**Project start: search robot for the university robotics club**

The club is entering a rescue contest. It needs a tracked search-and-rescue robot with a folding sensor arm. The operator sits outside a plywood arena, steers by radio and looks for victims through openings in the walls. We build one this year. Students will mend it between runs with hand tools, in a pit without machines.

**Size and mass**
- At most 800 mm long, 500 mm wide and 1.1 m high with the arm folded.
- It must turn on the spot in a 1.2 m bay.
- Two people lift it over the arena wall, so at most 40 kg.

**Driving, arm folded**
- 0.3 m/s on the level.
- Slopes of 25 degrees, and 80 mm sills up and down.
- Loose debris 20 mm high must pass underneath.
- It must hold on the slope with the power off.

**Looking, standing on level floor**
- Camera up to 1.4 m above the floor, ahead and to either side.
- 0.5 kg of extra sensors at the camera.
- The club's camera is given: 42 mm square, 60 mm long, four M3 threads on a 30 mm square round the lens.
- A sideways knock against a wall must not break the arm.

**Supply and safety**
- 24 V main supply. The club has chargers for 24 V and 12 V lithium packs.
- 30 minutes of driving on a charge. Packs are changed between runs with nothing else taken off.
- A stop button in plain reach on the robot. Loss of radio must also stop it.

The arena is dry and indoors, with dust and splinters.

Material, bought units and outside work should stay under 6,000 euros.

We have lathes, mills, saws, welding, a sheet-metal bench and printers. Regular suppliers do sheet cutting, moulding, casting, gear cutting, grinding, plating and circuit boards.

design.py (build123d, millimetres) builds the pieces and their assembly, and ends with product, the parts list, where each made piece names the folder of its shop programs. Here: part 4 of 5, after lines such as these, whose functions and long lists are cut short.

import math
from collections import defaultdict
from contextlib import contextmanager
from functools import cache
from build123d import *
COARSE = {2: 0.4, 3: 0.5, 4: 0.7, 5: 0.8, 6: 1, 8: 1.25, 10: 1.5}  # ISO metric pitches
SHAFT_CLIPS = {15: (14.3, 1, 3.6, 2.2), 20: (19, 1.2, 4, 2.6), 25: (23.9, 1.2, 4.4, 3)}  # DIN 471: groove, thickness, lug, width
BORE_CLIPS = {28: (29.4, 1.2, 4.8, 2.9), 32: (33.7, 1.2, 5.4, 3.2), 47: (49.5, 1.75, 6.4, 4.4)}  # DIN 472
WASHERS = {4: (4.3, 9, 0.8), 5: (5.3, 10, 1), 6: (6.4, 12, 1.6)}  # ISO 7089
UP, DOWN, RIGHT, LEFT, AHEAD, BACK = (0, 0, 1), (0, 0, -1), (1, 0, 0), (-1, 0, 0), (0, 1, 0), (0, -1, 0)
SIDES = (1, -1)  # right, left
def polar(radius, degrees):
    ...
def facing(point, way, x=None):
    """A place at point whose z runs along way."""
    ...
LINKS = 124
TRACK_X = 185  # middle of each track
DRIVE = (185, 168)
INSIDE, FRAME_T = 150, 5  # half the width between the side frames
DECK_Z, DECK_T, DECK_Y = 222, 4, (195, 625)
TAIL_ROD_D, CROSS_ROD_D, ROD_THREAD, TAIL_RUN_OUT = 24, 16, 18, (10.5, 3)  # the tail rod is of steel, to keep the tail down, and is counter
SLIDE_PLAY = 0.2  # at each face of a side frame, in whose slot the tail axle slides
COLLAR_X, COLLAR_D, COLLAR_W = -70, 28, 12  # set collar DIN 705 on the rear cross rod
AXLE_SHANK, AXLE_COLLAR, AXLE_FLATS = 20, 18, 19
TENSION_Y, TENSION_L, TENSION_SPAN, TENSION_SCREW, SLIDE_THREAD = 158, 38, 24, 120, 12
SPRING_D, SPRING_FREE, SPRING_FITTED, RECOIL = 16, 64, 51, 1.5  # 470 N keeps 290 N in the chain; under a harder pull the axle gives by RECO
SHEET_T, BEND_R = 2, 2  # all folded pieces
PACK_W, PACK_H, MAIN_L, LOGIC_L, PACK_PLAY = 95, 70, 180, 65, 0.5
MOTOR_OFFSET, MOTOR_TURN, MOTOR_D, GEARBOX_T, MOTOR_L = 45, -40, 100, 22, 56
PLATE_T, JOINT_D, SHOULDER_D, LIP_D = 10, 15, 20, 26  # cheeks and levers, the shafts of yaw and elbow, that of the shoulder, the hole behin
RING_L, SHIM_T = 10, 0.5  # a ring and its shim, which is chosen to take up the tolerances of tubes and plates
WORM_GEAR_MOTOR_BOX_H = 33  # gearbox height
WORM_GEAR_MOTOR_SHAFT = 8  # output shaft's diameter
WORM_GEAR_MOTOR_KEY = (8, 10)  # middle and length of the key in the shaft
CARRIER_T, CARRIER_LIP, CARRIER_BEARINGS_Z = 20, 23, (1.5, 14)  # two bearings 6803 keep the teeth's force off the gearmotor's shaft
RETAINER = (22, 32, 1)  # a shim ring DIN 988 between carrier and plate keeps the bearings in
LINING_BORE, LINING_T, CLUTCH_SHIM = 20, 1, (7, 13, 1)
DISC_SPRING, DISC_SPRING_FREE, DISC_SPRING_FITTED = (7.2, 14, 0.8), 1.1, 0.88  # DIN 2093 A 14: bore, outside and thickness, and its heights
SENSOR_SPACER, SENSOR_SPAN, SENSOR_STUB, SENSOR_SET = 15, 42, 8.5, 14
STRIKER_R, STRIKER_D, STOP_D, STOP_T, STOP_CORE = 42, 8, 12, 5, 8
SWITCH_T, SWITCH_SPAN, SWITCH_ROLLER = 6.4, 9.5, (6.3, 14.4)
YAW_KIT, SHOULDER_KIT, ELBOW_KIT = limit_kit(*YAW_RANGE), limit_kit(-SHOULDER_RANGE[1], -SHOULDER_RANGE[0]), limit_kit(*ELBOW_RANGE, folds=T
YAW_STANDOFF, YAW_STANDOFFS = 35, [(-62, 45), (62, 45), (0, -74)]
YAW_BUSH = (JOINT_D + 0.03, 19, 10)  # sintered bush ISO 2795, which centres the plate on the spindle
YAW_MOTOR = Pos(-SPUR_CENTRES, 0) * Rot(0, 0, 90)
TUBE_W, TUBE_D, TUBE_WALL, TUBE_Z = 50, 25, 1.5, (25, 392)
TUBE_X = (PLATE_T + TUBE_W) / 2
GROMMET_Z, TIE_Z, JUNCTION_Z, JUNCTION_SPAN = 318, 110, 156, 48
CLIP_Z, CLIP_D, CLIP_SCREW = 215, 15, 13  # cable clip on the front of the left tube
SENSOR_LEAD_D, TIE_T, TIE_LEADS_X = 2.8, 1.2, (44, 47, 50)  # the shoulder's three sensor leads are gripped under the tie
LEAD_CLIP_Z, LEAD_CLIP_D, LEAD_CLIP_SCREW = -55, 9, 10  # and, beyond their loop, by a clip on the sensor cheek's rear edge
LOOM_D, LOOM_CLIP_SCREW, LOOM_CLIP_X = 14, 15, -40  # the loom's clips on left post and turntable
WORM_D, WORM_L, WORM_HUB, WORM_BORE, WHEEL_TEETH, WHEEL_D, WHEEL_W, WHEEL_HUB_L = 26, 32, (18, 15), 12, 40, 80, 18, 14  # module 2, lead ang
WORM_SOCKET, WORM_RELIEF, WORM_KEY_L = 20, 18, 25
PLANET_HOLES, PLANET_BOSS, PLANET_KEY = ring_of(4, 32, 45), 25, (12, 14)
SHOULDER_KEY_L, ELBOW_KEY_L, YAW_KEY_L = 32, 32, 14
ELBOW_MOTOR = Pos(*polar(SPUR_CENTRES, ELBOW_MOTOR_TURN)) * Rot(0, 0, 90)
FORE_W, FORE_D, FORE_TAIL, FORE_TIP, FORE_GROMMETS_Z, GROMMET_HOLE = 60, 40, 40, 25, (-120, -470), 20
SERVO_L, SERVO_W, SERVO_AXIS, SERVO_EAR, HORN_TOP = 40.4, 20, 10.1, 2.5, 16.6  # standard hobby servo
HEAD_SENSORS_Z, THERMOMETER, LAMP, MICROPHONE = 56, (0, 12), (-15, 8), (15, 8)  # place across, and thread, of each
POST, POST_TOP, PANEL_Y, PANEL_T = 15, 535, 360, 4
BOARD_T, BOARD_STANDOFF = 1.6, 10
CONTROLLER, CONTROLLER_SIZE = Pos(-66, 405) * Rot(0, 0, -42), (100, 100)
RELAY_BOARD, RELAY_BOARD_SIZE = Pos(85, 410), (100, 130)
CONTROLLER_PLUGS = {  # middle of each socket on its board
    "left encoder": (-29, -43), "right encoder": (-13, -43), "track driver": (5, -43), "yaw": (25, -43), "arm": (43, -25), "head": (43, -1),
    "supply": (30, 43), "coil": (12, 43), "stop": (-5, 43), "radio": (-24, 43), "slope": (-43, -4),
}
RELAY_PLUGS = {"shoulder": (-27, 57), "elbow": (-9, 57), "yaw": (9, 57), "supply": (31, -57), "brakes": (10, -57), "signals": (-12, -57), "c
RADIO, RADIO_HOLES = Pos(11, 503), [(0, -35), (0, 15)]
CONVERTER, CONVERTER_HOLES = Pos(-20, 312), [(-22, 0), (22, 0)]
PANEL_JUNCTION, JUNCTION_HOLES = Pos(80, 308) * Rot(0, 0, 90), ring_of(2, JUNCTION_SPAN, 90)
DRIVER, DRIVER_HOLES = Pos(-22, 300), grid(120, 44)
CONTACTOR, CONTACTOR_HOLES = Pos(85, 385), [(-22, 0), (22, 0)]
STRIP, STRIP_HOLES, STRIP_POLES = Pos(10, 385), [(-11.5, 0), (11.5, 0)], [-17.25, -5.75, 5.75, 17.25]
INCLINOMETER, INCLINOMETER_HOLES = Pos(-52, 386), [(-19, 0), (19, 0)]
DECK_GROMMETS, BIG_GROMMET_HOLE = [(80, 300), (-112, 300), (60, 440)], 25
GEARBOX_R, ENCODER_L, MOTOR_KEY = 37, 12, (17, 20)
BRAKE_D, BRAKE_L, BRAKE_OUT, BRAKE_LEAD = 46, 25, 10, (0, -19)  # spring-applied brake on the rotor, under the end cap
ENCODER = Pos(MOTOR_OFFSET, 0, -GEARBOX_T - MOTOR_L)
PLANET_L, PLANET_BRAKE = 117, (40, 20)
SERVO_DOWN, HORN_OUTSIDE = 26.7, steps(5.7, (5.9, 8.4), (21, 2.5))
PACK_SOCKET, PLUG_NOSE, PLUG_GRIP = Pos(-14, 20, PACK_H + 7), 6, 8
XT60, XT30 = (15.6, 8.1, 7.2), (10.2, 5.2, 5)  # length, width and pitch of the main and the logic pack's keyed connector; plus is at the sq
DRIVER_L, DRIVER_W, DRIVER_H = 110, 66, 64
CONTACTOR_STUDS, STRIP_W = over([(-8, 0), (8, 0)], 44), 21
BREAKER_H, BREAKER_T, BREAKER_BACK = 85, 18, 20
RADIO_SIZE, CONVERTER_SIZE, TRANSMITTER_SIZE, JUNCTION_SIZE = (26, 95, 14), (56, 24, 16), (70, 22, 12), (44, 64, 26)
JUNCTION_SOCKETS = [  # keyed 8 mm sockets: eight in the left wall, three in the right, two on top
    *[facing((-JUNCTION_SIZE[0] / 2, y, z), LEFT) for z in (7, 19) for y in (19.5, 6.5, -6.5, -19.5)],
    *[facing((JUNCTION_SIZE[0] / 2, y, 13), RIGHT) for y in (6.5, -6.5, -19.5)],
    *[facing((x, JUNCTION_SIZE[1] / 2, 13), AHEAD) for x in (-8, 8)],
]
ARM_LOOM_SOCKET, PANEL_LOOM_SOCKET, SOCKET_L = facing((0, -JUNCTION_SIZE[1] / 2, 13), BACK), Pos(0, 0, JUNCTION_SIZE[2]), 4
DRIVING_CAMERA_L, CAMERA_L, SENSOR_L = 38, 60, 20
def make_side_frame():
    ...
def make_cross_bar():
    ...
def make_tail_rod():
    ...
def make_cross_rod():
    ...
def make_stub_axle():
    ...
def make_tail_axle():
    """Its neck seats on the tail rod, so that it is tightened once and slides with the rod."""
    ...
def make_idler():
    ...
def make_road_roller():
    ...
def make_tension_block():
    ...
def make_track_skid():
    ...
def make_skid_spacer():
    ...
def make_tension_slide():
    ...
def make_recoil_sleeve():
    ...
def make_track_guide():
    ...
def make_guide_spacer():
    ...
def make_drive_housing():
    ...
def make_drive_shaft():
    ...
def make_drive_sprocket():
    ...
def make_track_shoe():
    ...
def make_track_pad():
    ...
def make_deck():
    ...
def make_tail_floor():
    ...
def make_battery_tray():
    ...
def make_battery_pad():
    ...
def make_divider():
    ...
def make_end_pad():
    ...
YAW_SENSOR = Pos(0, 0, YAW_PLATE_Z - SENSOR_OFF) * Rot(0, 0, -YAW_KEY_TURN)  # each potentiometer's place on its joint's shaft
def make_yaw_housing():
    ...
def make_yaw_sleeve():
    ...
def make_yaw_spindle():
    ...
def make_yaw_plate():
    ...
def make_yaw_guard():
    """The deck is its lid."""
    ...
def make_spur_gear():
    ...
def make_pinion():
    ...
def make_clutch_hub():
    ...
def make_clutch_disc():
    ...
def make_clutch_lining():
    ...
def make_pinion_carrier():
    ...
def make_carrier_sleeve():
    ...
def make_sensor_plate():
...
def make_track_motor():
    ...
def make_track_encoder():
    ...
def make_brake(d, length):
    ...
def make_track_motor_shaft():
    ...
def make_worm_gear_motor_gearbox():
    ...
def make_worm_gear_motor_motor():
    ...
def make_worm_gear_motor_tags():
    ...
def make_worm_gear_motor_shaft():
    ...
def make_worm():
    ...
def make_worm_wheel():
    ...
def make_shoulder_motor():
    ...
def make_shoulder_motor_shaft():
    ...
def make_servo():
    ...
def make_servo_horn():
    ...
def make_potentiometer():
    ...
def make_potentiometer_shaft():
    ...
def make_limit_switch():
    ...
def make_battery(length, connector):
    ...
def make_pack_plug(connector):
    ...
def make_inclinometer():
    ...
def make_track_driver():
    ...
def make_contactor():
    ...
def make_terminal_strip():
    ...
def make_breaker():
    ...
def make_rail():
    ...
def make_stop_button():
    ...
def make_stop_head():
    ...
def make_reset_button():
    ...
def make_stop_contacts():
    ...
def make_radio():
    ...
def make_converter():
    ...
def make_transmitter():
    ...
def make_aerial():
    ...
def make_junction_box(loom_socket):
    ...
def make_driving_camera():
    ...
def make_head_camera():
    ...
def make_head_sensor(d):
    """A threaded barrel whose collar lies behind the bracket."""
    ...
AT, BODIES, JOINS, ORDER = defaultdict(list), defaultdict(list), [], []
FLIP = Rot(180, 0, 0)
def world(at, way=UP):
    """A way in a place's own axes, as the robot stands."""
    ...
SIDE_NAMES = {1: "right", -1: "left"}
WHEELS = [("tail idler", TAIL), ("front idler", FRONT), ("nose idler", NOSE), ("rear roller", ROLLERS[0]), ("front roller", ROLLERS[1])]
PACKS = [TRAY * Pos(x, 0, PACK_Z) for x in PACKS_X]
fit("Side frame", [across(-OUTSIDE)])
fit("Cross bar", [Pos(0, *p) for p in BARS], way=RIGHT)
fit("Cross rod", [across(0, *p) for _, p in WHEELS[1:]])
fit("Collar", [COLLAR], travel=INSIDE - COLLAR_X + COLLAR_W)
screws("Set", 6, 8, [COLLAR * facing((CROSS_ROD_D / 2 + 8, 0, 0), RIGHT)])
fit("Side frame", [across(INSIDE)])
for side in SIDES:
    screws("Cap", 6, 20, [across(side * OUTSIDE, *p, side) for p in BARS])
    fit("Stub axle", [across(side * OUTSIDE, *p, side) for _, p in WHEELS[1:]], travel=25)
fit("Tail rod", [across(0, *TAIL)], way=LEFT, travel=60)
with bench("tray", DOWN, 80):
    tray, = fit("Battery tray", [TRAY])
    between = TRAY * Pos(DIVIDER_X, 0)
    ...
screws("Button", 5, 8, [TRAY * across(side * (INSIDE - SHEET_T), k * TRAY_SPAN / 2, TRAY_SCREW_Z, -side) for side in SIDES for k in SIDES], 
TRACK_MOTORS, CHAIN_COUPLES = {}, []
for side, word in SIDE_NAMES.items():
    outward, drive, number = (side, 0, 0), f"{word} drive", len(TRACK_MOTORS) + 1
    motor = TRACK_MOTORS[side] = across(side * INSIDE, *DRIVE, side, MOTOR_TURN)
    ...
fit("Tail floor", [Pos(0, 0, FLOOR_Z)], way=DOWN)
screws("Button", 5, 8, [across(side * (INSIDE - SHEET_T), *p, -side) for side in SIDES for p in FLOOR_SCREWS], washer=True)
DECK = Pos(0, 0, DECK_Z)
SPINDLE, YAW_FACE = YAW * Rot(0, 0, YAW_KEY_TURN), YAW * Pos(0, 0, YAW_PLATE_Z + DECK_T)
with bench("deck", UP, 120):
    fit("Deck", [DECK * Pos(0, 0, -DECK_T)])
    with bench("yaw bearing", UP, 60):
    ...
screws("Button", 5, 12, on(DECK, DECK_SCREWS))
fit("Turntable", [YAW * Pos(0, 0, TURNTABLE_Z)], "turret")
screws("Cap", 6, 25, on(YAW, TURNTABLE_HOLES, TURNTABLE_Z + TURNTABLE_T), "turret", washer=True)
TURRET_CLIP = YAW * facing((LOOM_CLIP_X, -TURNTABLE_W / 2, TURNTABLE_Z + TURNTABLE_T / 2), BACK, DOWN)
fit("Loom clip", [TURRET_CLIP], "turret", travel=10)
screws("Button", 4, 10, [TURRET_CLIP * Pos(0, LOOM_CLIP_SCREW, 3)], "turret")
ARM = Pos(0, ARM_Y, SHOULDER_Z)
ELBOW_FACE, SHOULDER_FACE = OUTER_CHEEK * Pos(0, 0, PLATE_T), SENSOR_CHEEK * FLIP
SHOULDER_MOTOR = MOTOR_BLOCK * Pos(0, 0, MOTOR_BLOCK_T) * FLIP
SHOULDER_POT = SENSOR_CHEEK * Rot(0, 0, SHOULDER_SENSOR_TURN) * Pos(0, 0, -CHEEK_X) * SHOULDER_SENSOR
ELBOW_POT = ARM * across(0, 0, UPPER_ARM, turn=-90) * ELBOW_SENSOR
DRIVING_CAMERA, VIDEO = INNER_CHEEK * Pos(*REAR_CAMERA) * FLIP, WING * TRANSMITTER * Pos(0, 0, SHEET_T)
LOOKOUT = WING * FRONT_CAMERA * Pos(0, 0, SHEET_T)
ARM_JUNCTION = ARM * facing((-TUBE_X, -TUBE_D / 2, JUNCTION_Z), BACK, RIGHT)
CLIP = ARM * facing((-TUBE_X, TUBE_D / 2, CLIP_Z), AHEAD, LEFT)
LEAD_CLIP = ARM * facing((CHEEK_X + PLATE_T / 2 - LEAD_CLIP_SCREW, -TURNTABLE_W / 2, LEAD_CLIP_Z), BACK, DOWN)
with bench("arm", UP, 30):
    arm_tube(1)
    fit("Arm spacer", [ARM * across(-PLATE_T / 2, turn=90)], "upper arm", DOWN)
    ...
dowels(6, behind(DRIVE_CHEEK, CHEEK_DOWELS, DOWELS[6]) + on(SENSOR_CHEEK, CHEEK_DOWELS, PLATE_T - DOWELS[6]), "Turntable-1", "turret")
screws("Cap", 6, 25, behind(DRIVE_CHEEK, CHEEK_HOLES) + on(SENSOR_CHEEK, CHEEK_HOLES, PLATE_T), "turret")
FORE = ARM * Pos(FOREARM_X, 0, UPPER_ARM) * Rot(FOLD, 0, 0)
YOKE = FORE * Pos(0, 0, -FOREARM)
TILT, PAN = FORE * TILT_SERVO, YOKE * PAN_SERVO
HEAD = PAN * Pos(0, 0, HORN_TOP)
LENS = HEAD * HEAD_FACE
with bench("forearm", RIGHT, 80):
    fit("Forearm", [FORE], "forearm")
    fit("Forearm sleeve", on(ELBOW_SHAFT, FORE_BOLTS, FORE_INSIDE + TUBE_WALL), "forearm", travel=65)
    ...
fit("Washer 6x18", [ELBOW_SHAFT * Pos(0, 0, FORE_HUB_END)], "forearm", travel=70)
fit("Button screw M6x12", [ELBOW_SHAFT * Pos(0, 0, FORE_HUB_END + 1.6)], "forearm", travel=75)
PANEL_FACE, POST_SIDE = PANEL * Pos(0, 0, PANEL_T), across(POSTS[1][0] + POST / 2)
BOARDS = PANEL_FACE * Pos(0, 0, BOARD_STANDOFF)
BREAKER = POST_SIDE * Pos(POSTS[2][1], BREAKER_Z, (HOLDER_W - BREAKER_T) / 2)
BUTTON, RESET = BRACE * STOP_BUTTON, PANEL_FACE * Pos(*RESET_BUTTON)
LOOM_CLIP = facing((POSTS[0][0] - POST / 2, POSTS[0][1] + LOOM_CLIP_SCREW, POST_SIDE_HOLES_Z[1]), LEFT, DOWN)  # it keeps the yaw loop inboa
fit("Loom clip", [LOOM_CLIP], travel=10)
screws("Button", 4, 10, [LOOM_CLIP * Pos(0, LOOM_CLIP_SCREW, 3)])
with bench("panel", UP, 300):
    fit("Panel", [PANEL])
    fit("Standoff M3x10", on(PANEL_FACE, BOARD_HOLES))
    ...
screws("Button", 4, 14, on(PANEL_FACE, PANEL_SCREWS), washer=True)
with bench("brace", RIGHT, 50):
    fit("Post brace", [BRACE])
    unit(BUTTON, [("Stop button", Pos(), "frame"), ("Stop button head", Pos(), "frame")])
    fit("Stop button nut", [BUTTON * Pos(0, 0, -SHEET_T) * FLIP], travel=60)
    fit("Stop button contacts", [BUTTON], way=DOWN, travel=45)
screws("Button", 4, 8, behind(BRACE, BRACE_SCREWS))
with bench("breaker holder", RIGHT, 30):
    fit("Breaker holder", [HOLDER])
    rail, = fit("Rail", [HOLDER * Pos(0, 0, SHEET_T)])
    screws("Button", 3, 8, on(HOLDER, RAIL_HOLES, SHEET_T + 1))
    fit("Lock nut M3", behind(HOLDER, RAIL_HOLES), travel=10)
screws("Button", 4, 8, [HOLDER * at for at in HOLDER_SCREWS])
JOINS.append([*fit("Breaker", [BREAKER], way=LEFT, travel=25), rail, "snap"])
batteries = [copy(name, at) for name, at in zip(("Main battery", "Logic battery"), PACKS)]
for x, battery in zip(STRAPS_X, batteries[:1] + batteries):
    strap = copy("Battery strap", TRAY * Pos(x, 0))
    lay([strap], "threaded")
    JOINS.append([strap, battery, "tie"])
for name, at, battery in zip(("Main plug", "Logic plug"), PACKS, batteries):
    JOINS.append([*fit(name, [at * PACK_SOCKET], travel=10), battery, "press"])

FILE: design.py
# ================================================================ cables
CABLES = []
WHITE, GREY, DARK, RED = "white plastic", "grey plastic", "black rubber", "red plastic"


def lead(d, finish, *route, body="frame"):
    """A cable from terminal to terminal. A place gives a point and, by its z, a way; a name says which body carries what follows."""
    stations = []
    for item in route:
        if isinstance(item, str):
            body = item
        else:
            stations.append((body, item.position, Vector(world(item))) if isinstance(item, Location) else (body, Vector(item), None))
    through = []
    for k, (carrier, point, way) in enumerate(stations):
        if way is None:
            way = ((stations[k + 1][1] - point).normalized() + (point - stations[k - 1][1]).normalized()).normalized()
        through.append([carrier, [round(c, 2) for c in point], [round(c, 3) for c in (-way if k == len(stations) - 1 else way)]])
    CABLES.append({"d": d, "finish": finish, "through": through})


def plug(name, along=0):
    return BOARDS * CONTROLLER * Pos(*CONTROLLER_PLUGS[name], BOARD_T) * Pos(along, 0)


def relay_terminal(name):
    edge = math.copysign(1, RELAY_PLUGS[name][1])
    return BOARDS * RELAY_BOARD * Pos(*RELAY_PLUGS[name], BOARD_T) * (Pos() if name in ("signals", "brakes", "converter") else facing((0, 4 * edge, 4), (0, edge, 0)))


def pack_pole(k, sign):
    return PACKS[k] * PACK_SOCKET * Pos(sign * (XT60, XT30)[k][2] / 2, 0, PLUG_GRIP)


def driver_terminal(x):
    return DECK * DRIVER * Pos(x, 10, DRIVER_H + 8)


def strip_terminal(pole, side):
    return DECK * STRIP * facing((STRIP_POLES[pole], side * STRIP_W / 2, 4.5), (0, side, 0))


def breaker_terminal(end, y=-12):
    return BREAKER * facing((y, end * BREAKER_H / 2, BREAKER_T / 2), (0, end, 0))


def socket(box, k):
    return box * JUNCTION_SOCKETS[k] * Pos(0, 0, SOCKET_L)


def grommet(number, angle, way):
    return DECK * Pos(*DECK_GROMMETS[number]) * facing((*polar(6, angle), -DECK_T / 2), way)


def spot(place, *point):
    return tuple((place * Pos(*point)).position)


def switch_tag(face, kit, k):
    return face * kit[0][k] * facing((8.25, -7.5, SWITCH_T / 2), RIGHT)


POT_LUGS = facing((0, -17.5, -3.5), BACK)
GEARMOTOR_TAGS = facing((-100, 10.4, -CARRIER_T - WORM_GEAR_MOTOR_BOX_H / 2), LEFT)
PANEL_BOX, CONVERTER_AT, CONTACTOR_AT = PANEL_FACE * PANEL_JUNCTION, PANEL_FACE * CONVERTER, DECK * CONTACTOR

# 24 V
lead(4, RED, pack_pole(0, 1), (-42, 372, 164), (30, 418, 170), (60, 434, 190), grommet(2, -45, UP), (100, 420, 270), (146, 414, 280), breaker_terminal(-1))
lead(4, DARK, pack_pole(0, -1), (-50, 378, 166), (24, 424, 168), (52, 442, 190), grommet(2, 135, UP), (38, 446, 252), (10, 430, 240), strip_terminal(1, 1))
lead(4, RED, breaker_terminal(1), (153, 405, 430), (125, 392, 400), (100, 386, 320), CONTACTOR_AT * CONTACTOR_STUDS[1])
lead(4, RED, CONTACTOR_AT * CONTACTOR_STUDS[0], (62, 392, 284), (47, 412, 266), (34, 425, 240), strip_terminal(3, 1))
lead(4, RED, strip_terminal(3, -1), (34, 345, 245), (53, 322, 293), (35, 314, 320), driver_terminal(38))
lead(4, DARK, strip_terminal(1, -1), (6, 346, 245), (18, 351, 292), (13, 329, 322), driver_terminal(26))
lead(6, WHITE, strip_terminal(2, -1), (45, 342, 238), (100, 340, 246), (126, 340, 292), relay_terminal("supply"))
for side, number, x in ((1, 0, 14), (-1, 1, -38)):
    can, cap = TRACK_MOTORS[side] * Pos(MOTOR_OFFSET, 0, -70) * Rot(0, 0, side * 60), TRACK_MOTORS[side] * ENCODER
    hole_x = DECK_GROMMETS[number][0]
    lead(5, DARK, driver_terminal(x), ((x - 22 + hole_x) / 2, 302, 322), (hole_x, 294, 280), grommet(number, -90, DOWN), (hole_x * 0.6 + side * 32, 291, 180), can * facing((MOTOR_D / 2 + 1, 0, 0), RIGHT))
    hanging = [(-80, 305, 350), (10, 290, 345), (75, 300, 300)] if side > 0 else [(-120, 312, 370), (-116, 304, 290)]
    lead(3, GREY, plug(f"{SIDE_NAMES[side]} encoder"), *hanging, grommet(number, 90 + side * 90, DOWN), (side * 55, 295, 170), (side * 36, 262, 135), cap * facing((30, 0, -ENCODER_L), DOWN))
    hanging = [(92, 318, 335), (82, 308, 280)] if side > 0 else [(70, 312, 350), (-20, 296, 340), (-100, 306, 300)]
    lead(2.5, DARK, relay_terminal("brakes") * Pos(side * 2.5, 0), *hanging, grommet(number, 90, DOWN), (side * 62, 300, 176), (side * 28, 250, 150), cap * facing((*BRAKE_LEAD, -BRAKE_OUT), DOWN))
lead(4, GREY, relay_terminal("yaw"), (101, 323, 492), (112, 306, 460), (105, 305, 375), (40, 300, 350), (-60, 290, 335), (-106, 300, 285), grommet(1, 45, DOWN), (-98, 330, 172), (-74, 392, 146),
     YAW_FACE * YAW_MOTOR * Pos(0, 0, -DECK_T) * GEARMOTOR_TAGS)
lead(4, WHITE, relay_terminal("elbow"), (82, 323, 491), (92, 306, 458), (104, 302, 350), (104, 298, 270), (99, 324, 264), socket(PANEL_BOX, 7))
lead(4, DARK, relay_terminal("shoulder"), (62, 317, 498), (72, 295, 458), (62, 298, 350), (66, 296, 278), (64, 323, 262), socket(PANEL_BOX, 4))
lead(2.5, DARK, relay_terminal("brakes") * Pos(-6, 0), (104, 322, 352), (120, 318, 310), (114, 332, 268), (104, 346, 266), socket(PANEL_BOX, 3))

lead(3, WHITE, relay_terminal("converter"), (32, 318, 350), (-26, 322, 340), (-60, 340, 324), CONVERTER_AT * facing((-CONVERTER_SIZE[0] / 2, 0, 8), LEFT))
lead(3, RED, CONVERTER_AT * facing((CONVERTER_SIZE[0] / 2, 0, 8), RIGHT), socket(PANEL_BOX, 12))

# 12 V, and the stop circuit
lead(2.5, GREY, pack_pole(1, -1), (90, 340, 162), (85, 310, 182), grommet(0, 30, UP), (78, 296, 310), (30, 300, 375), (-5, 312, 412), plug("supply", 2))
lead(2.5, WHITE, pack_pole(1, 1), (90, 376, 162), (66, 436, 180), grommet(2, 45, UP), (100, 412, 258), (150, 405, 274), breaker_terminal(-1, -19))
lead(2.5, WHITE, breaker_terminal(1, -19), (163, 395, 422), (157, 350, 415), (115, 318, 400), (40, 312, 415), (-2, 320, 422), plug("supply", -2))
for side in SIDES:
    lead(2, RED, plug("stop", -2.5 + side * 1.25), (-26, 322 + 1.2 * side, 452), (40, 326 + 1.2 * side, 492), (86 + 1.2 * side, 340, 536), (96 + 1.2 * side, 358, 546), (102 + 1.2 * side, 382, 532), (112, 397 - 7 * side, 510),
         BUTTON * facing((4.85, side * 12, -39), RIGHT))
    lead(2, DARK, plug("stop", 2.5 + side * 1.25), (-20, 320 + 1.2 * side, 446), (40, 322 + 1.2 * side, 484), (80 + 1.2 * side, 338, 536), (88 + 1.2 * side, 358, 546), (92 + 1.2 * side, 382, 528), (102 + side, 388 - side, 507),
         RESET * facing((side * 2, 0, -PANEL_T - 15), DOWN))
for side, colour in ((1, RED), (-1, DARK)):
    lead(2, colour, plug("coil", side * 1.25), (-14, 315, 412 + 2 * side), (20, 305, 365 + 2 * side), (41 + 2 * side, 322, 292), (62 + 6 * side, 350, 243), CONTACTOR_AT * facing((side * 8, -16, 15), BACK))

# signals
lead(3, WHITE, plug("radio"), (-42, 326, 456), (-12, 335, 438), (6, 346, 436), PANEL_FACE * RADIO * facing((0, -RADIO_SIZE[1] / 2, 7), BACK))
lead(3, GREY, plug("slope"), (-108, 320, 418), (-98, 324, 350), (-80, 346, 290), (-60, 352, 240), DECK * INCLINOMETER * facing((0, -11, 7), BACK))
lead(3, WHITE, plug("track driver"), (-88, 318, 360), (-60, 305, 338), driver_terminal(-12))
lead(4, WHITE, plug("relays"), (-5, 316, 385), (25, 308, 352), (58, 318, 348), relay_terminal("signals"))
lead(4, GREY, plug("arm"), (-38, 312, 352), (0, 300, 340), (18, 330, 306), socket(PANEL_BOX, 11))
lead(4, WHITE, plug("head"), (-22, 308, 378), (30, 296, 372), (56, 300, 310), (72, 305, 262), (71, 324, 258), socket(PANEL_BOX, 5))
lead(3, DARK, plug("yaw"), (-85, 320, 345), (-112, 305, 290), grommet(1, 135, DOWN), (-90, 335, 172), (-20, 410, 160), (0, 470, 158.5), SPINDLE * YAW_SENSOR * POT_LUGS)
for k, turning in enumerate(([(-37, 480, 188), (-27, 506, 187)], [(-41, 484, 188), (-35, 518, 188), (-24, 536, 187)])):
    lead(2, WHITE, plug("yaw", 3 + 2.5 * k), (-78, 318 - 3 * k, 338), (-112, 298, 292), grommet(1, 185 + 35 * k, DOWN), (-98, 335, 186 + 3 * k), (-48 - 4 * k, 430, 188), *turning, switch_tag(YAW_FACE, YAW_KIT, k))

# the loom: a loop between its two clips gives the yaw its slack, and a bow between the cheeks gives the shoulder its own
lead(LOOM_D, "#c8c8c8 plastic", PANEL_BOX * PANEL_LOOM_SOCKET * Pos(0, 0, SOCKET_L), (90, 272, 284), (72, 222, 238), (10, 196, 231), (-60, 218, 238), (-120, 275, 300), (-136, 292, 390), (-132, 312, 474), (-134, 370, 490), (-134, 404, 458),
     LOOM_CLIP * facing((0, 0, (LOOM_D + 3) / 2), RIGHT), (-139, 376, 310), (-144, 412, 248), (-112, 453, 230), "turret", (-63, 472, 242), TURRET_CLIP * facing((0, 0, (LOOM_D + 3) / 2), LEFT),
     (-34, 428, 378), (-26, 396, 465), "upper arm", (-26, 458, 538), ARM_JUNCTION * ARM_LOOM_SOCKET * Pos(0, 0, SOCKET_L))
ARM_LEAD = {"body": "upper arm"}


def under_the_tie(k):
    """Down from the junction box, under the tie, and through the shoulder's loop behind the arm to the clip on the turret, as the k-th of three."""
    start, x = socket(ARM_JUNCTION, 8 + k), TIE_LEADS_X[-1 - k]
    held, clipped = ARM * Pos(x, -(TUBE_D + SENSOR_LEAD_D) / 2, TIE_Z), polar(SENSOR_LEAD_D / math.sqrt(3), 120 * k)
    return [start, (x - 14, 503, start.position.Z - 4), held * facing((0, 0, 4), DOWN), held * facing((0, 0, -4), DOWN), (x + 2, 494, 552), "turret", (x + 8, 442, 505), (x + 14, 428, 430), (x + 20, 455, 388),
            *[LEAD_CLIP * facing((end, clipped[0], LEAD_CLIP_D / 2 + clipped[1]), LEFT) for end in (6, -6)]]


lead(4, DARK, socket(ARM_JUNCTION, 7), (-76, 478, 606), (-74, 438, 602), "turret", (-80, 418, 645), (-96, 450, 692), (-107, 500, 681), SHOULDER_MOTOR * facing((-20.5, 0, 10 - PLANET_L), LEFT), **ARM_LEAD)
lead(2.5, DARK, SHOULDER_MOTOR * facing((-20.5, 0, 4 - PLANET_L), LEFT), spot(SHOULDER_MOTOR, -40, 0, 6 - PLANET_L), spot(SHOULDER_MOTOR, -40, 0, -14 - PLANET_L), SHOULDER_MOTOR * facing((-PLANET_BRAKE[0] / 2, 0, -12 - PLANET_L), LEFT), body="turret")
lead(SENSOR_LEAD_D, DARK, *under_the_tie(0), (80, 470, 448), (98, 474, 466), (106, 486, 477), SHOULDER_POT * POT_LUGS, **ARM_LEAD)
for k, turning in enumerate(([(71, 480, 458), (72, 490, 477)], [(71, 492, 444), (72, 512, 440), (72, 531, 444)])):
    lead(SENSOR_LEAD_D, DARK, *under_the_tie(1 + k), *turning, switch_tag(SHOULDER_FACE, SHOULDER_KIT, k), **ARM_LEAD)
lead(4, WHITE, socket(ARM_JUNCTION, 12), (-12, 502, 696), (6, 505, 722), (-28, 498, 768), ARM * facing((-TUBE_X, -TUBE_D / 2, GROMMET_Z - 3), (0, 1, 1)), (-30, 520, 807), (-30, 517.2, 825), (-30, 517.2, 862), (-29, 512, 884), (-26, 491, 914), ELBOW_POT * POT_LUGS, **ARM_LEAD)
lead(3, WHITE, socket(ARM_JUNCTION, 11), (-42, 480, 696), (-46, 440, 700), (-48, 420, 718), VIDEO * facing((-TRANSMITTER_SIZE[0] / 2, 0, 6), LEFT), **ARM_LEAD)
lead(2, DARK, VIDEO * facing((TRANSMITTER_SIZE[0] / 2, 0, 6), RIGHT), (-46, 500, 810), (-38, 478, 880), DRIVING_CAMERA * facing((0, 14, 28), AHEAD), **ARM_LEAD)
lead(2, DARK, VIDEO * facing((TRANSMITTER_SIZE[0] / 2, 5, 6), RIGHT), (-50, 498, 806), (-56, 503, 834), (-62, 525, 843), (-54, 548, 834), LOOKOUT * facing((0, -14, 8), BACK), **ARM_LEAD)


def round_the_arm(k):
    """From the junction box round the left tube and through the clip, as the k-th of seven."""
    up, out = polar(3.8 * bool(k), 60 * k)
    start = socket(ARM_JUNCTION, k)
    return [start, (-71 - 4 * (k // 4), start.position.Y + 10, start.position.Z + 10), (-70 + up, 541 + out, 684 + up), CLIP * facing((0, up, CLIP_D / 2 + out), LEFT)]


lead(4, DARK, *round_the_arm(0), (8, 560, 730), ELBOW_FACE * ELBOW_MOTOR * Pos(0, 0, -PLATE_T) * GEARMOTOR_TAGS, **ARM_LEAD)
for k, turning in enumerate(([(68, 540, 845), (68, 540, 867), (68.5, 539, 895)], [(68, 536, 845), (68, 536.5, 867), (68.5, 520, 882), (68.5, 512, 897)])):
    lead(2, DARK, *round_the_arm(1 + k), (45, 541, 752 - 3 * k), (66, 536, 795), *turning, switch_tag(ELBOW_FACE, ELBOW_KIT, k), **ARM_LEAD)


def down_the_forearm(k):
    """Through the elbow's loop, which pays out as the forearm opens, and into the tube, as the k-th of four."""
    x, z = polar(4, 90 * k + 45)
    loop = [(50, 548 + x, 690 + z), (78 + x, 540 + z, 630), (82 + x, 512, 558 + z), (88 + x, 478 + z, 620), (100 + x, 486 + z, 720)]
    return [*round_the_arm(3 + k), *loop, "forearm", spot(FORE, x - 10, -56, FORE_GROMMETS_Z[0] - 16 + z),
            FORE * facing((x, -FORE_D / 2, FORE_GROMMETS_Z[0] + z), AHEAD), FORE * facing((x, 2 + z, FORE_GROMMETS_Z[0] - 24), DOWN), FORE * facing((x, 2 + z, FORE_GROMMETS_Z[1] + 30), DOWN)]


def out_of_the_forearm(k):
    x, z = polar(4, 90 * k + 45)
    return [*down_the_forearm(k), FORE * facing((x, -FORE_D / 2, FORE_GROMMETS_Z[1] - z), BACK)]


SERVO_LEAD = facing((SERVO_AXIS - SERVO_L, 0, 4 - SERVO_DOWN), LEFT)
CAMERA_BACK = LENS * Pos(0, 0, -SHEET_T - CAMERA_L) * FLIP
SENSOR_BACKS = [HEAD * at * Pos(0, 0, -SHEET_T - SENSOR_L) * FLIP for at in HEAD_SENSORS]
lead(3, DARK, *down_the_forearm(0), TILT * SERVO_LEAD, **ARM_LEAD)
lead(3, DARK, *out_of_the_forearm(1), spot(YOKE, -30, -36, 60), "yoke", spot(YOKE, -46, 0, -60), spot(YOKE, -25, 3, -112), PAN * SERVO_LEAD, **ARM_LEAD)
lead(3, DARK, *out_of_the_forearm(2), spot(YOKE, -8, -66, 92), spot(YOKE, -22, -106, 48), spot(YOKE, -8, -80, 8), "head", CAMERA_BACK, **ARM_LEAD)
lead(3, DARK, *out_of_the_forearm(3), spot(YOKE, -2, -72, 98), spot(YOKE, -16, -122, 58), spot(YOKE, -4, -104, 2), "head", SENSOR_BACKS[0], **ARM_LEAD)
for back, x in zip(SENSOR_BACKS[1:], (LAMP[0], MICROPHONE[0])):
    lead(2, DARK, back, spot(CAMERA_BACK, 0.9 * x, 30, 2), spot(CAMERA_BACK, 0.8 * x, 20, 12), CAMERA_BACK * Pos(0.7 * x, 10), body="head")


if __name__ == "__main__":
    assembly = Compound(children=[
        *[at * make_side_frame() for at in AT["Side frame"]],  # Side frame
        *[at * make_cross_bar() for at in AT["Cross bar"]],  # Cross bar
        *[at * make_tail_rod() for at in AT["Tail rod"]],  # Tail rod
        *[at * make_cross_rod() for at in AT["Cross rod"]],  # Cross rod
        *[at * make_stub_axle() for at in AT["Stub axle"]],  # Stub axle
        *[at * make_tail_axle() for at in AT["Tail axle"]],  # Tail axle
        *[at * make_collar() for at in AT["Collar"]],  # Collar
        *[at * make_battery_tray() for at in AT["Battery tray"]],  # Battery tray
        *[at * make_battery_pad() for at in AT["Battery pad"]],  # Battery pad
        *[at * make_divider() for at in AT["Divider"]],  # Divider
        *[at * make_end_pad() for at in AT["End pad"]],  # End pad
        *[at * make_tail_floor() for at in AT["Tail floor"]],  # Tail floor
        *[at * make_ring(*WASHERS[5]) for at in AT["Washer M5"]],  # Washer M5
        *[at * make_track_motor() for at in AT["Track motor"]],  # Track motor
        *[at * make_brake(BRAKE_D, BRAKE_L) for at in AT["Track brake"]],  # Track brake
        *[at * make_track_encoder() for at in AT["Track encoder"]],  # Track encoder
        *[at * make_track_motor_shaft() for at in AT["Track motor shaft"]],  # Track motor shaft
        *[at * make_key(12, MOTOR_KEY[1]) for at in AT["Key 4x20"]],  # Key 4x20
        *[at * make_drive_housing() for at in AT["Drive housing"]],  # Drive housing
        *[at * make_outer_ring("6804") for at in AT["Bearing 6804 outer"]],  # Bearing 6804 outer
        *[at * make_inner_ring("6804") for at in AT["Bearing 6804 inner"]],  # Bearing 6804 inner
        *[at * make_circlip(32, -1) for at in AT["Bore circlip 32"]],  # Bore circlip 32
        *[at * make_drive_shaft() for at in AT["Drive shaft"]],  # Drive shaft
        *[at * make_circlip(20) for at in AT["Shaft circlip 20"]],  # Shaft circlip 20
        *[at * make_drive_sprocket() for at in AT["Drive sprocket"]],  # Drive sprocket
        *[at * make_tension_slide() for at in AT["Tension slide"]],  # Tension slide
        *[at * make_tension_screw() for at in AT["Tension screw"]],  # Tension screw
        *[at * make_ring(8.2, SPRING_D - 0.2, SPRING_FITTED) for at in AT["Track spring"]],  # Track spring
        *[at * make_recoil_sleeve() for at in AT["Recoil sleeve"]],  # Recoil sleeve
        *[at * make_nut(6, 10, 5.2) for at in AT["Nut M6"]],  # Nut M6
        *[at * make_tension_block() for at in AT["Tension block"]],  # Tension block
        *[at * make_skid_spacer() for at in AT["Skid spacer"]],  # Skid spacer
        *[at * make_track_skid() for at in AT["Track skid"]],  # Track skid
        *[at * make_guide_spacer() for at in AT["Guide spacer"]],  # Guide spacer
        *[at * make_track_guide() for at in AT["Track guide"]],  # Track guide
        *[at * make_idler() for at in AT["Idler"]],  # Idler
        *[at * make_outer_ring("6001") for at in AT["Bearing 6001 outer"]],  # Bearing 6001 outer
        *[at * make_inner_ring("6001") for at in AT["Bearing 6001 inner"]],  # Bearing 6001 inner
        *[at * make_circlip(28, -1) for at in AT["Bore circlip 28"]],  # Bore circlip 28
        *[at * make_ring(5.3, 15, 1) for at in AT["Washer 5x15"]],  # Washer 5x15
        *[at * make_road_roller() for at in AT["Road roller"]],  # Road roller
        *[at * make_chain() for at in AT["Chain"]],  # Chain
        *[at * make_track_shoe() for at in AT["Track shoe"]],  # Track shoe
        *[at * make_rivet() for at in AT["Rivet"]],  # Rivet
        *[at * make_nut(4, 7, 2) for at in AT["Thin nut M4"]],  # Thin nut M4
        *[at * make_track_pad() for at in AT["Track pad"]],  # Track pad
        *[at * make_deck() for at in AT["Deck"]],  # Deck
        *[at * make_yaw_housing() for at in AT["Yaw housing"]],  # Yaw housing
        *[at * make_outer_ring("6005") for at in AT["Bearing 6005 outer"]],  # Bearing 6005 outer
        *[at * make_inner_ring("6005") for at in AT["Bearing 6005 inner"]],  # Bearing 6005 inner
        *[at * make_yaw_sleeve() for at in AT["Yaw sleeve"]],  # Yaw sleeve
        *[at * make_circlip(47, -1) for at in AT["Bore circlip 47"]],  # Bore circlip 47
        *[at * make_yaw_spindle() for at in AT["Yaw spindle"]],  # Yaw spindle
        *[at * make_circlip(25) for at in AT["Shaft circlip 25"]],  # Shaft circlip 25
        *[at * make_key(JOINT_D, YAW_KEY_L) for at in AT["Key 5x14"]],  # Key 5x14
        *[at * make_spur_gear() for at in AT["Spur gear"]],  # Spur gear
        *[at * make_dowel(STRIKER_D) for at in AT["Striker"]],  # Striker
        *[at * make_circlip(15) for at in AT["Shaft circlip 15"]],  # Shaft circlip 15
        *[at * make_nut(5, 8, YAW_STANDOFF) for at in AT["Standoff M5x35"]],  # Standoff M5x35
        *[at * make_yaw_plate() for at in AT["Yaw plate"]],  # Yaw plate
        *[at * make_yaw_guard() for at in AT["Yaw guard"]],  # Yaw guard
        *[at * make_ring(*YAW_BUSH) for at in AT["Yaw bush"]],  # Yaw bush
        *[at * make_pinion() for at in AT["Pinion"]],  # Pinion
        *[at * make_clutch_hub() for at in AT["Clutch hub"]],  # Clutch hub
        *[at * make_clutch_lining() for at in AT["Clutch lining"]],  # Clutch lining
        *[at * make_clutch_disc() for at in AT["Clutch disc"]],  # Clutch disc
        *[at * make_ring(*CLUTCH_SHIM) for at in AT["Clutch shim"]],  # Clutch shim
        *[at * make_disc_spring() for at in AT["Disc spring"]],  # Disc spring
        *[at * make_ring(*RETAINER) for at in AT["Bearing retainer"]],  # Bearing retainer
        *[at * make_outer_ring("6803") for at in AT["Bearing 6803 outer"]],  # Bearing 6803 outer
        *[at * make_inner_ring("6803") for at in AT["Bearing 6803 inner"]],  # Bearing 6803 inner
        *[at * make_carrier_sleeve() for at in AT["Carrier sleeve"]],  # Carrier sleeve
        *[at * make_pinion_carrier() for at in AT["Pinion carrier"]],  # Pinion carrier
        *[at * make_dowel(4) for at in AT["Dowel 4x12"]],  # Dowel 4x12
        *[at * make_key(WORM_GEAR_MOTOR_SHAFT, WORM_GEAR_MOTOR_KEY[1]) for at in AT["Key 3x10"]],  # Key 3x10
        *[at * make_worm_gear_motor_gearbox() for at in AT["Worm gearmotor"]],  # Worm gearmotor
        *[at * make_worm_gear_motor_motor() for at in AT["Worm gearmotor can"]],  # Worm gearmotor can
        *[at * make_worm_gear_motor_tags() for at in AT["Worm gearmotor tags"]],  # Worm gearmotor tags
        *[at * make_worm_gear_motor_shaft() for at in AT["Worm gearmotor shaft"]],  # Worm gearmotor shaft
        *[at * make_ring(*WASHERS[4]) for at in AT["Washer M4"]],  # Washer M4
        *[at * make_limit_switch() for at in AT["Limit switch"]],  # Limit switch
        *[at * make_stop_sleeve() for at in AT["Stop sleeve"]],  # Stop sleeve
        *[at * make_rubber_stop() for at in AT["Rubber stop"]],  # Rubber stop
        *[at * make_nut(5, 8, 4.7, 1.5) for at in AT["Lock nut M5"]],  # Lock nut M5
        *[at * make_ring(3.2, 6, SENSOR_SPACER) for at in AT["Sensor spacer"]],  # Sensor spacer
        *[at * make_sensor_plate() for at in AT["Sensor plate"]],  # Sensor plate
        *[at * make_potentiometer() for at in AT["Potentiometer"]],  # Potentiometer
        *[at * make_potentiometer_shaft() for at in AT["Potentiometer shaft"]],  # Potentiometer shaft
        *[at * make_nut(7, 10, 2) for at in AT["Potentiometer nut"]],  # Potentiometer nut
        *[at * make_post() for at in AT["Post"]],  # Post
        *[at * make_grommet(BIG_GROMMET_HOLE, 19, DECK_T) for at in AT["Deck grommet"]],  # Deck grommet
        *[at * make_stop_button() for at in AT["Stop button"]],  # Stop button
        *[at * make_stop_head() for at in AT["Stop button head"]],  # Stop button head
        *[at * make_ring(22, 29, 6) for at in AT["Stop button nut"]],  # Stop button nut
        *[at * make_stop_contacts() for at in AT["Stop button contacts"]],  # Stop button contacts
        *[at * make_track_driver() for at in AT["Track driver"]],  # Track driver
        *[at * make_contactor() for at in AT["Contactor"]],  # Contactor
        *[at * make_terminal_strip() for at in AT["Terminal strip"]],  # Terminal strip
        *[at * make_inclinometer() for at in AT["Inclinometer"]],  # Inclinometer
        *[at * make_turntable() for at in AT["Turntable"]],  # Turntable
        *[at * make_dowel(6) for at in AT["Dowel 6x20"]],  # Dowel 6x20
        *[at * make_cable_clip(LOOM_D + 3, LOOM_CLIP_SCREW, 4) for at in AT["Loom clip"]],  # Loom clip
        *[at * make_ring(*WASHERS[6]) for at in AT["Washer M6"]],  # Washer M6
        *[at * make_right_tube() for at in AT["Right tube"]],  # Right tube
        *[at * make_crush_sleeve() for at in AT["Crush sleeve"]],  # Crush sleeve
        *[at * make_arm_spacer() for at in AT["Arm spacer"]],  # Arm spacer
        *[at * make_inner_cheek() for at in AT["Inner cheek"]],  # Inner cheek
        *[at * make_outer_ring("6002") for at in AT["Bearing 6002 outer"]],  # Bearing 6002 outer
        *[at * make_inner_ring("6002") for at in AT["Bearing 6002 inner"]],  # Bearing 6002 inner
        *[at * make_driving_camera() for at in AT["Rear camera"]],  # Rear camera
        *[at * make_driving_camera() for at in AT["Front camera"]],  # Front camera
        *[at * make_left_tube() for at in AT["Left tube"]],  # Left tube
        *[at * make_grommet(BIG_GROMMET_HOLE, 19, TUBE_WALL) for at in AT["Tube grommet"]],  # Tube grommet
        *[at * make_wing_plate() for at in AT["Wing plate"]],  # Wing plate
        *[at * make_transmitter() for at in AT["Video transmitter"]],  # Video transmitter
        *[at * make_aerial() for at in AT["Video aerial"]],  # Video aerial
        *[at * make_elbow_shaft() for at in AT["Elbow shaft"]],  # Elbow shaft
        *[at * make_outer_cheek() for at in AT["Outer cheek"]],  # Outer cheek
        *[at * make_nut(6, 10, 5.2, 1.8) for at in AT["Lock nut M6"]],  # Lock nut M6
        *[at * make_spacer_ring() for at in AT["Spacer ring"]],  # Spacer ring
        *[at * make_ring(JOINT_D + 0.1, 21, SHIM_T) for at in AT["Shim"]],  # Shim
        *[at * make_key(JOINT_D, ELBOW_KEY_L) for at in AT["Key 5x32"]],  # Key 5x32
        *[at * make_elbow_guard() for at in AT["Elbow guard"]],  # Elbow guard
        *[at * make_guard_lid() for at in AT["Guard lid"]],  # Guard lid
        *[at * make_stop_pillar() for at in AT["Stop pillar"]],  # Stop pillar
        *[at * make_junction_box(ARM_LOOM_SOCKET) for at in AT["Junction box"]],  # Junction box
        *[at * make_cable_clip() for at in AT["Cable clip"]],  # Cable clip
        *[at * make_cable_clip(LEAD_CLIP_D, LEAD_CLIP_SCREW) for at in AT["Lead clip"]],  # Lead clip
        *[at * make_cable_tie() for at in AT["Cable tie"]],  # Cable tie
        *[at * make_shoulder_shaft() for at in AT["Shoulder shaft"]],  # Shoulder shaft
        *[at * make_key(SHOULDER_D, SHOULDER_KEY_L) for at in AT["Key 6x32"]],  # Key 6x32
        *[at * make_lever() for at in AT["Lever"]],  # Lever
        *[at * make_shoulder_ring() for at in AT["Shoulder ring"]],  # Shoulder ring
        *[at * make_ring(SHOULDER_D + 0.1, 28, SHIM_T) for at in AT["Shoulder shim"]],  # Shoulder shim
        *[at * make_sensor_cheek() for at in AT["Sensor cheek"]],  # Sensor cheek
        *[at * make_drive_cheek() for at in AT["Drive cheek"]],  # Drive cheek
        *[at * make_outer_ring("6904") for at in AT["Bearing 6904 outer"]],  # Bearing 6904 outer
        *[at * make_inner_ring("6904") for at in AT["Bearing 6904 inner"]],  # Bearing 6904 inner
        *[at * make_worm_wheel() for at in AT["Worm wheel"]],  # Worm wheel
        *[at * make_ring(6.4, 18, 1.6) for at in AT["Washer 6x18"]],  # Washer 6x18
        *[at * make_worm() for at in AT["Worm"]],  # Worm
        *[at * make_worm_housing() for at in AT["Worm housing"]],  # Worm housing
        *[at * make_worm_shaft() for at in AT["Worm shaft"]],  # Worm shaft
        *[at * make_key(WORM_BORE, WORM_KEY_L) for at in AT["Key 4x25"]],  # Key 4x25
        *[at * make_outer_ring("6201") for at in AT["Bearing 6201 outer"]],  # Bearing 6201 outer
        *[at * make_inner_ring("6201") for at in AT["Bearing 6201 inner"]],  # Bearing 6201 inner
        *[at * make_outer_ring("6202") for at in AT["Bearing 6202 outer"]],  # Bearing 6202 outer
        *[at * make_inner_ring("6202") for at in AT["Bearing 6202 inner"]],  # Bearing 6202 inner
        *[at * make_motor_block() for at in AT["Motor block"]],  # Motor block
        *[at * make_shoulder_motor() for at in AT["Shoulder motor"]],  # Shoulder motor
        *[at * make_brake(*PLANET_BRAKE) for at in AT["Shoulder brake"]],  # Shoulder brake
        *[at * make_shoulder_motor_shaft() for at in AT["Shoulder motor shaft"]],  # Shoulder motor shaft
        *[at * make_key(8, PLANET_KEY[1]) for at in AT["Key 3x14"]],  # Key 3x14
        *[at * make_forearm() for at in AT["Forearm"]],  # Forearm
        *[at * make_forearm_sleeve() for at in AT["Forearm sleeve"]],  # Forearm sleeve
        *[at * make_forearm_lever() for at in AT["Forearm lever"]],  # Forearm lever
        *[at * make_tube_plug() for at in AT["Tube plug"]],  # Tube plug
        *[at * make_grommet(GROMMET_HOLE, 15, TUBE_WALL) for at in AT["Forearm grommet"]],  # Forearm grommet
        *[at * make_nut(4, 7, 3.2, 1.8) for at in AT["Lock nut M4"]],  # Lock nut M4
        *[at * make_servo() for at in AT["Servo"]],  # Servo
        *[at * make_servo_horn() for at in AT["Servo horn"]],  # Servo horn
        *[at * make_tilt_yoke() for at in AT["Tilt yoke"]],  # Tilt yoke
        *[at * make_head_bracket() for at in AT["Head bracket"]],  # Head bracket
        *[at * make_head_camera() for at in AT["Head camera"]],  # Head camera
        *[at * make_head_sensor(THERMOMETER[1]) for at in AT["Thermometer"]],  # Thermometer
        *[at * make_nut(12, 14, 2) for at in AT["Panel nut M12"]],  # Panel nut M12
        *[at * make_head_sensor(LAMP[1]) for at in AT["Lamp"]],  # Lamp
        *[at * make_nut(8, 10, 2) for at in AT["Panel nut M8"]],  # Panel nut M8
        *[at * make_head_sensor(MICROPHONE[1]) for at in AT["Microphone"]],  # Microphone
        *[at * make_pivot_bush() for at in AT["Pivot bush"]],  # Pivot bush
        *[at * make_panel() for at in AT["Panel"]],  # Panel
        *[at * make_nut(3, 5.5, BOARD_STANDOFF) for at in AT["Standoff M3x10"]],  # Standoff M3x10
        *[at * make_radio() for at in AT["Radio"]],  # Radio
        *[at * make_converter() for at in AT["Servo converter"]],  # Servo converter
        *[at * make_controller() for at in AT["Controller"]],  # Controller
        *[at * make_relay_board() for at in AT["Relay board"]],  # Relay board
        *[at * make_junction_box(PANEL_LOOM_SOCKET) for at in AT["Panel junction box"]],  # Panel junction box
        *[at * make_reset_button() for at in AT["Reset button"]],  # Reset button
        *[at * make_nut(7, 10, 2) for at in AT["Reset button nut"]],  # Reset button nut
        *[at * make_nut(3, 5.5, 2.4, 1.6) for at in AT["Lock nut M3"]],  # Lock nut M3
        *[at * make_post_brace() for at in AT["Post brace"]],  # Post brace
        *[at * make_breaker_holder() for at in AT["Breaker holder"]],  # Breaker holder
        *[at * make_rail() for at in AT["Rail"]],  # Rail
        *[at * make_breaker() for at in AT["Breaker"]],  # Breaker
        *[at * make_battery(MAIN_L, XT60) for at in AT["Main battery"]],  # Main battery
        *[at * make_battery(LOGIC_L, XT30) for at in AT["Logic battery"]],  # Logic battery
        *[at * make_pack_plug(XT60) for at in AT["Main plug"]],  # Main plug
        *[at * make_pack_plug(XT30) for at in AT["Logic plug"]],  # Logic plug
        *[at * make_strap() for at in AT["Battery strap"]],  # Battery strap
        *[at * make_button_screw(3, 10) for at in AT["Button screw M3x10"]],  # Button screw M3x10
        *[at * make_button_screw(3, 5) for at in AT["Button screw M3x5"]],  # Button screw M3x5
        *[at * make_button_screw(3, 6) for at in AT["Button screw M3x6"]],  # Button screw M3x6
        *[at * make_button_screw(3, 8) for at in AT["Button screw M3x8"]],  # Button screw M3x8
        *[at * make_button_screw(4, 10) for at in AT["Button screw M4x10"]],  # Button screw M4x10
        *[at * make_button_screw(4, 14) for at in AT["Button screw M4x14"]],  # Button screw M4x14
        *[at * make_button_screw(4, 30) for at in AT["Button screw M4x30"]],  # Button screw M4x30
        *[at * make_button_screw(4, 6) for at in AT["Button screw M4x6"]],  # Button screw M4x6
        *[at * make_button_screw(4, 8) for at in AT["Button screw M4x8"]],  # Button screw M4x8
        *[at * make_button_screw(5, 12) for at in AT["Button screw M5x12"]],  # Button screw M5x12
        *[at * make_button_screw(5, 16) for at in AT["Button screw M5x16"]],  # Button screw M5x16
        *[at * make_button_screw(5, 25) for at in AT["Button screw M5x25"]],  # Button screw M5x25

        *[at * make_button_screw(5, 40) for at in AT["Button screw M5x40"]],  # Button screw M5x40
        *[at * make_button_screw(5, 8) for at in AT["Button screw M5x8"]],  # Button screw M5x8
        *[at * make_button_screw(6, 12) for at in AT["Button screw M6x12"]],  # Button screw M6x12
        *[at * make_cap_screw(2, 10) for at in AT["Cap screw M2x10"]],  # Cap screw M2x10
        *[at * make_cap_screw(3, 16) for at in AT["Cap screw M3x16"]],  # Cap screw M3x16
        *[at * make_cap_screw(3, 20) for at in AT["Cap screw M3x20"]],  # Cap screw M3x20
        *[at * make_cap_screw(3, 25) for at in AT["Cap screw M3x25"]],  # Cap screw M3x25
        *[at * make_cap_screw(4, 12) for at in AT["Cap screw M4x12"]],  # Cap screw M4x12
        *[at * make_cap_screw(4, 20) for at in AT["Cap screw M4x20"]],  # Cap screw M4x20
        *[at * make_cap_screw(4, 30) for at in AT["Cap screw M4x30"]],  # Cap screw M4x30
        *[at * make_cap_screw(4, 35) for at in AT["Cap screw M4x35"]],  # Cap screw M4x35
        *[at * make_cap_screw(5, 20) for at in AT["Cap screw M5x20"]],  # Cap screw M5x20
        *[at * make_cap_screw(5, 40) for at in AT["Cap screw M5x40"]],  # Cap screw M5x40
        *[at * make_cap_screw(5, 55) for at in AT["Cap screw M5x55"]],  # Cap screw M5x55
        *[at * make_cap_screw(6, 130) for at in AT["Cap screw M6x130"]],  # Cap screw M6x130
        *[at * make_cap_screw(6, 140) for at in AT["Cap screw M6x140"]],  # Cap screw M6x140
        *[at * make_cap_screw(6, 20) for at in AT["Cap screw M6x20"]],  # Cap screw M6x20
        *[at * make_cap_screw(6, 25) for at in AT["Cap screw M6x25"]],  # Cap screw M6x25
        *[at * make_cap_screw(6, 70) for at in AT["Cap screw M6x70"]],  # Cap screw M6x70
        *[at * make_set_screw(3, 6) for at in AT["Set screw M3x6"]],  # Set screw M3x6
        *[at * make_set_screw(5, 10) for at in AT["Set screw M5x10"]],  # Set screw M5x10
        *[at * make_set_screw(6, 8) for at in AT["Set screw M6x8"]],  # Set screw M6x8
        *[at * make_tapping_screw(2.9, 13) for at in AT["Tapping screw 2.9x13"]],  # Tapping screw 2.9x13
        *[at * make_tapping_screw(2.9, 6.5) for at in AT["Tapping screw 2.9x6.5"]],  # Tapping screw 2.9x6.5
        *[at * make_tapping_screw(3.5, 9.5) for at in AT["Tapping screw 3.5x9.5"]],  # Tapping screw 3.5x9.5
    ])

    def made(name, material, finish, **more):
        return {name: {"folder": name.lower().replace(" ", "_"), "material": material, "finish": finish, **more}}

    def bought(name, sold_as, material, finish, grams, **more):
        return {name: {"bought": sold_as, "material": material, "finish": finish, "grams": grams, **more}}

    def thread(d, start, end, male=False, pitch=None):
        return {"male": male, "d": d, "pitch": pitch or COARSE[d], "from": list(start), "to": list(end)}

    def inserts(points, d, start, end):
        return [thread(d, (*p, start), (*p, end)) for p in points]

    def hinge(name, parent, child, at, axis, **more):
        return {"name": name, "type": "hinge", "on": parent, "moves": child, "at": list(at.position), "axis": list(axis), **more}

    AL, AL_SHEET, AL_HARD, AL_SECTION, STEEL = "aluminium 6061-T6", "aluminium 5052-H32", "aluminium 7075-T6", "aluminium 6063-T6", "steel C45"
    TOUGH = "alloy steel 42CrMo4"  # bar bought quenched and tempered
    BRIGHT, BLACK, OXIDE = "aluminium", "black paint", "blackened steel"
    TRACK_MOTOR = "DC gear motor 24 V 90 W, 50:1 offset spur gears, 60 rpm, 10 N m, with encoder and spring-applied brake 24 V 0.25 A, 0.5 N m"
    WORM_MOTOR = "worm gear motor 24 V 30 rpm, 1.8 N m, 58 x 40, keyed shaft 8 mm"
    PLANET_MOTOR = "planetary gear motor 42 mm, 24 V, 160 rpm, 3 N m, keyed shaft 8 mm, with spring-applied brake 24 V 0.15 A, 0.1 N m"
    WORM_SET = "worm reducer set, module 2, 40:1, centres 53: hardened and ground worm, throated bronze wheel"
    VIDEO_LINK = "three-channel video transmitter 1.2 GHz, 12 V 0.3 A, with aerial"
    CAMERA = "miniature colour camera 12 V 0.1 A, wide angle"
    SERVO = "hobby servo standard 65 g, digital, 270 deg, 3.2 N m, with disc horn"
    POT = "rotary potentiometer 16 mm, 10k linear, D shaft 20, M7"
    STOP = "emergency stop button 22 mm, 40 mm head, twist release, 1 NC"
    CHAIN = f"roller chain 08B-1 with K1 attachments on each outer link, {LINKS} pitches, with connecting link"
    SCREW_STANDARDS = {"Cap": "ISO4762", "Button": "ISO7380", "Set": "ISO4026", "Tapping": "TAPPING"}
    ROD_THREADS, TAIL_THREADS = ([thread(10, (0, 0, side * (half - plain)), (0, 0, side * (half - ROD_THREAD))) for side in SIDES] for half, plain in ((INSIDE, 0), (INSIDE - SLIDE_PLAY, TAIL_RUN_OUT[1])))
    WHEEL_PLACES = {f"{word} {name}": Pos(side * TRACK_X, *centre) for side, word in SIDE_NAMES.items() for name, centre in [("drive", DRIVE), *WHEELS]}

    product = {
        "name": "Tracked search-and-rescue robot with folding arm",
        "yearly": 1,
        "pieces": {
            **made("Side frame", AL, BLACK),
            **made("Cross bar", AL, BRIGHT),
            **made("Tail rod", STEEL, "zinc steel", threads=TAIL_THREADS),
            **made("Cross rod", AL, BRIGHT, threads=ROD_THREADS),
            **made("Tail floor", AL_SHEET, BRIGHT),
            **made("Stub axle", STEEL, OXIDE, threads=[thread(10, (0, 0, -AXLE_SHANK), (0, 0, -3), True)]),
            **made("Tail axle", STEEL, OXIDE, threads=[thread(10, (0, 0, -AXLE_SHANK), (0, 0, -FRAME_T - SLIDE_PLAY - 3), True)]),
            **made("Idler", STEEL, OXIDE),
            **made("Road roller", "acetal (POM)", "black plastic"),
            **made("Tension block", AL, BRIGHT),
            **made("Tension slide", AL, BRIGHT),
            **made("Recoil sleeve", "acetal (POM)", "black plastic"),
            **made("Track guide", "acetal (POM)", "black plastic"),
            **made("Guide spacer", AL, BRIGHT),
            **made("Track skid", "acetal (POM)", "black plastic"),
            **made("Skid spacer", AL, BRIGHT),
            **made("Drive housing", AL, BRIGHT),
            **made("Drive shaft", STEEL, OXIDE),
            **made("Drive sprocket", "structural steel S355", "zinc steel"),
            **made("Track shoe", AL_SECTION, BRIGHT),
            **made("Track pad", "rubber NR", "grey rubber"),
            **made("Deck", AL_SHEET, BRIGHT),
            **made("Battery tray", AL_SHEET, BRIGHT),
            **made("Battery pad", "foam", "black rubber"),
            **made("Divider", AL_SECTION, BRIGHT),
            **made("End pad", "rubber NR", "black rubber"),
            **made("Yaw housing", AL, BRIGHT),
            **made("Yaw sleeve", AL, BRIGHT),
            **made("Yaw spindle", STEEL, OXIDE),
            **made("Yaw plate", AL_SHEET, BRIGHT),
            **made("Yaw guard", "PA12", "black plastic"),
            **made("Spur gear", AL_HARD, BRIGHT),
            **made("Pinion", TOUGH, OXIDE),
            **made("Clutch hub", TOUGH, OXIDE),
            **made("Clutch disc", "structural steel S355", "steel"),
            **made("Clutch lining", "phenolic laminate", "brown plastic"),
            **made("Pinion carrier", AL, BRIGHT),
            **made("Carrier sleeve", AL, BRIGHT),
            **made("Sensor plate", AL_SHEET, BRIGHT),
            **made("Stop sleeve", STEEL, "steel"),
            **made("Rubber stop", "rubber NR", "black rubber"),
            **made("Turntable", AL, BRIGHT),
            **made("Drive cheek", AL, BRIGHT),
            **made("Sensor cheek", AL, BRIGHT),
            **made("Worm housing", AL, BRIGHT),
            **made("Motor block", AL, BRIGHT),
            **made("Worm shaft", TOUGH, OXIDE),
            **made("Shoulder shaft", TOUGH, OXIDE),
            **made("Spacer ring", AL, BRIGHT),
            **made("Shoulder ring", AL, BRIGHT),
            **made("Lever", AL_HARD, BRIGHT),
            **made("Forearm lever", AL_HARD, BLACK),
            **made("Arm spacer", AL, BRIGHT),
            **made("Right tube", AL_SECTION, BRIGHT),
            **made("Left tube", AL_SECTION, BRIGHT),
            **made("Crush sleeve", AL, BRIGHT),
            **made("Forearm sleeve", AL, BRIGHT),
            **made("Outer cheek", AL, BRIGHT),
            **made("Elbow guard", "PA12", "black plastic"),
            **made("Guard lid", "ABS", "black plastic"),
            **made("Stop pillar", AL, BRIGHT),
            **made("Inner cheek", AL, BRIGHT),
            **made("Wing plate", AL_SHEET, BRIGHT),
            **made("Elbow shaft", STEEL, OXIDE),
            **made("Forearm", AL_SECTION, BLACK),
            **made("Tilt yoke", AL_SHEET, BLACK),
            **made("Pivot bush", "phosphor bronze", "bronze"),
            **made("Head bracket", AL_SHEET, BLACK),
            **made("Post", AL, BRIGHT),
            **made("Post brace", AL_SHEET, BLACK),
            **made("Breaker holder", AL_SHEET, BRIGHT),
            **made("Panel", "ABS", "grey plastic"),
            **made("Controller", "FR4", "green"),
            **made("Relay board", "FR4", "green"),
            **{name: {"bought": f"{SCREW_STANDARDS[name.split()[0]]} {name.split()[2]}"} for name in AT if " screw " in name},
            **{name: {"bought": f"BEARING {name.split()[1]}"} for name in AT if name.startswith("Bearing")},
            **bought("Bearing 6904 outer", "ball bearing 6904-2RS, 20 x 37 x 9", "steel", "steel", 26),
            **bought("Bearing 6904 inner", "ball bearing 6904-2RS, 20 x 37 x 9", "steel", "steel", 11),
            "Tension screw": {"bought": f"ROD M6x{TENSION_SCREW}"},
            **bought("Track spring", f"die spring ISO 10243, heavy load, {SPRING_D} x 8, free length {SPRING_FREE}, 36 N/mm", "spring steel", "black paint", 30),
            **bought("Collar", f"set collar DIN 705 A {CROSS_ROD_D}, {COLLAR_D} x {COLLAR_W}, aluminium", "aluminium", BRIGHT, 13, threads=[thread(6, (COLLAR_D / 2, 0, 0), (CROSS_ROD_D / 2, 0, 0))]),
            "Nut M6": {"bought": "ISO4032 M6"},
            "Thin nut M4": {"bought": "ISO4035 M4"},
            **{f"Lock nut M{m}": {"bought": f"ISO10511 M{m}"} for m in (3, 4, 5, 6)},
            **{f"Washer M{m}": {"bought": f"ISO7089 M{m}"} for m in WASHERS},
            **bought("Shim", "shim ring 15 x 21 x 0.5, steel, DIN 988", "steel", "steel", 0.7),
            **bought("Shoulder shim", "shim ring 20 x 28 x 0.5, steel, DIN 988", "steel", "steel", 1.2),
            **bought("Clutch shim", "shim ring 7 x 13 x 1, steel, DIN 988", "steel", "steel", 0.7),
            **bought("Bearing retainer", "shim ring 22 x 32 x 1, steel, DIN 988", "steel", "steel", 3.3),
            **bought("Disc spring", f"disc spring DIN 2093 A, 14 x 7.2 x 0.8, 797 N, free height {DISC_SPRING_FREE}", "spring steel", OXIDE, 0.7),
            **bought("Yaw bush", "sintered bronze bush 15 x 19 x 10", "sintered bronze", "bronze", 7),
            "Rivet": {"bought": "RIVET 4x3.5", "material": "aluminium", "finish": BRIGHT},
            "Striker": {"bought": "ISO2338 8x16"},
            **{name: {"bought": f"ISO2338 {name.split()[1]}"} for name in AT if name.startswith("Dowel")},
            **bought("Washer 5x15", "large or penny washer ISO7093 M5, 15 x 1, zinc steel", "mild steel", "zinc steel", 1.2),
            **bought("Washer 6x18", "large or penny washer ISO7093 M6, 18 x 1.6, zinc steel", "mild steel", "zinc steel", 2.8),
            **{
                f"{kind.title()} circlip {d}": {"bought": f"{kind} circlip DIN {din} {d} x {thick}, groove {groove} x {thick + 0.1:g}", "material": "spring steel", "finish": OXIDE, "flexible": True}
                for kind, din, clips in (("shaft", 471, SHAFT_CLIPS), ("bore", 472, BORE_CLIPS))
                for d, (groove, thick, *_) in clips.items()
            },
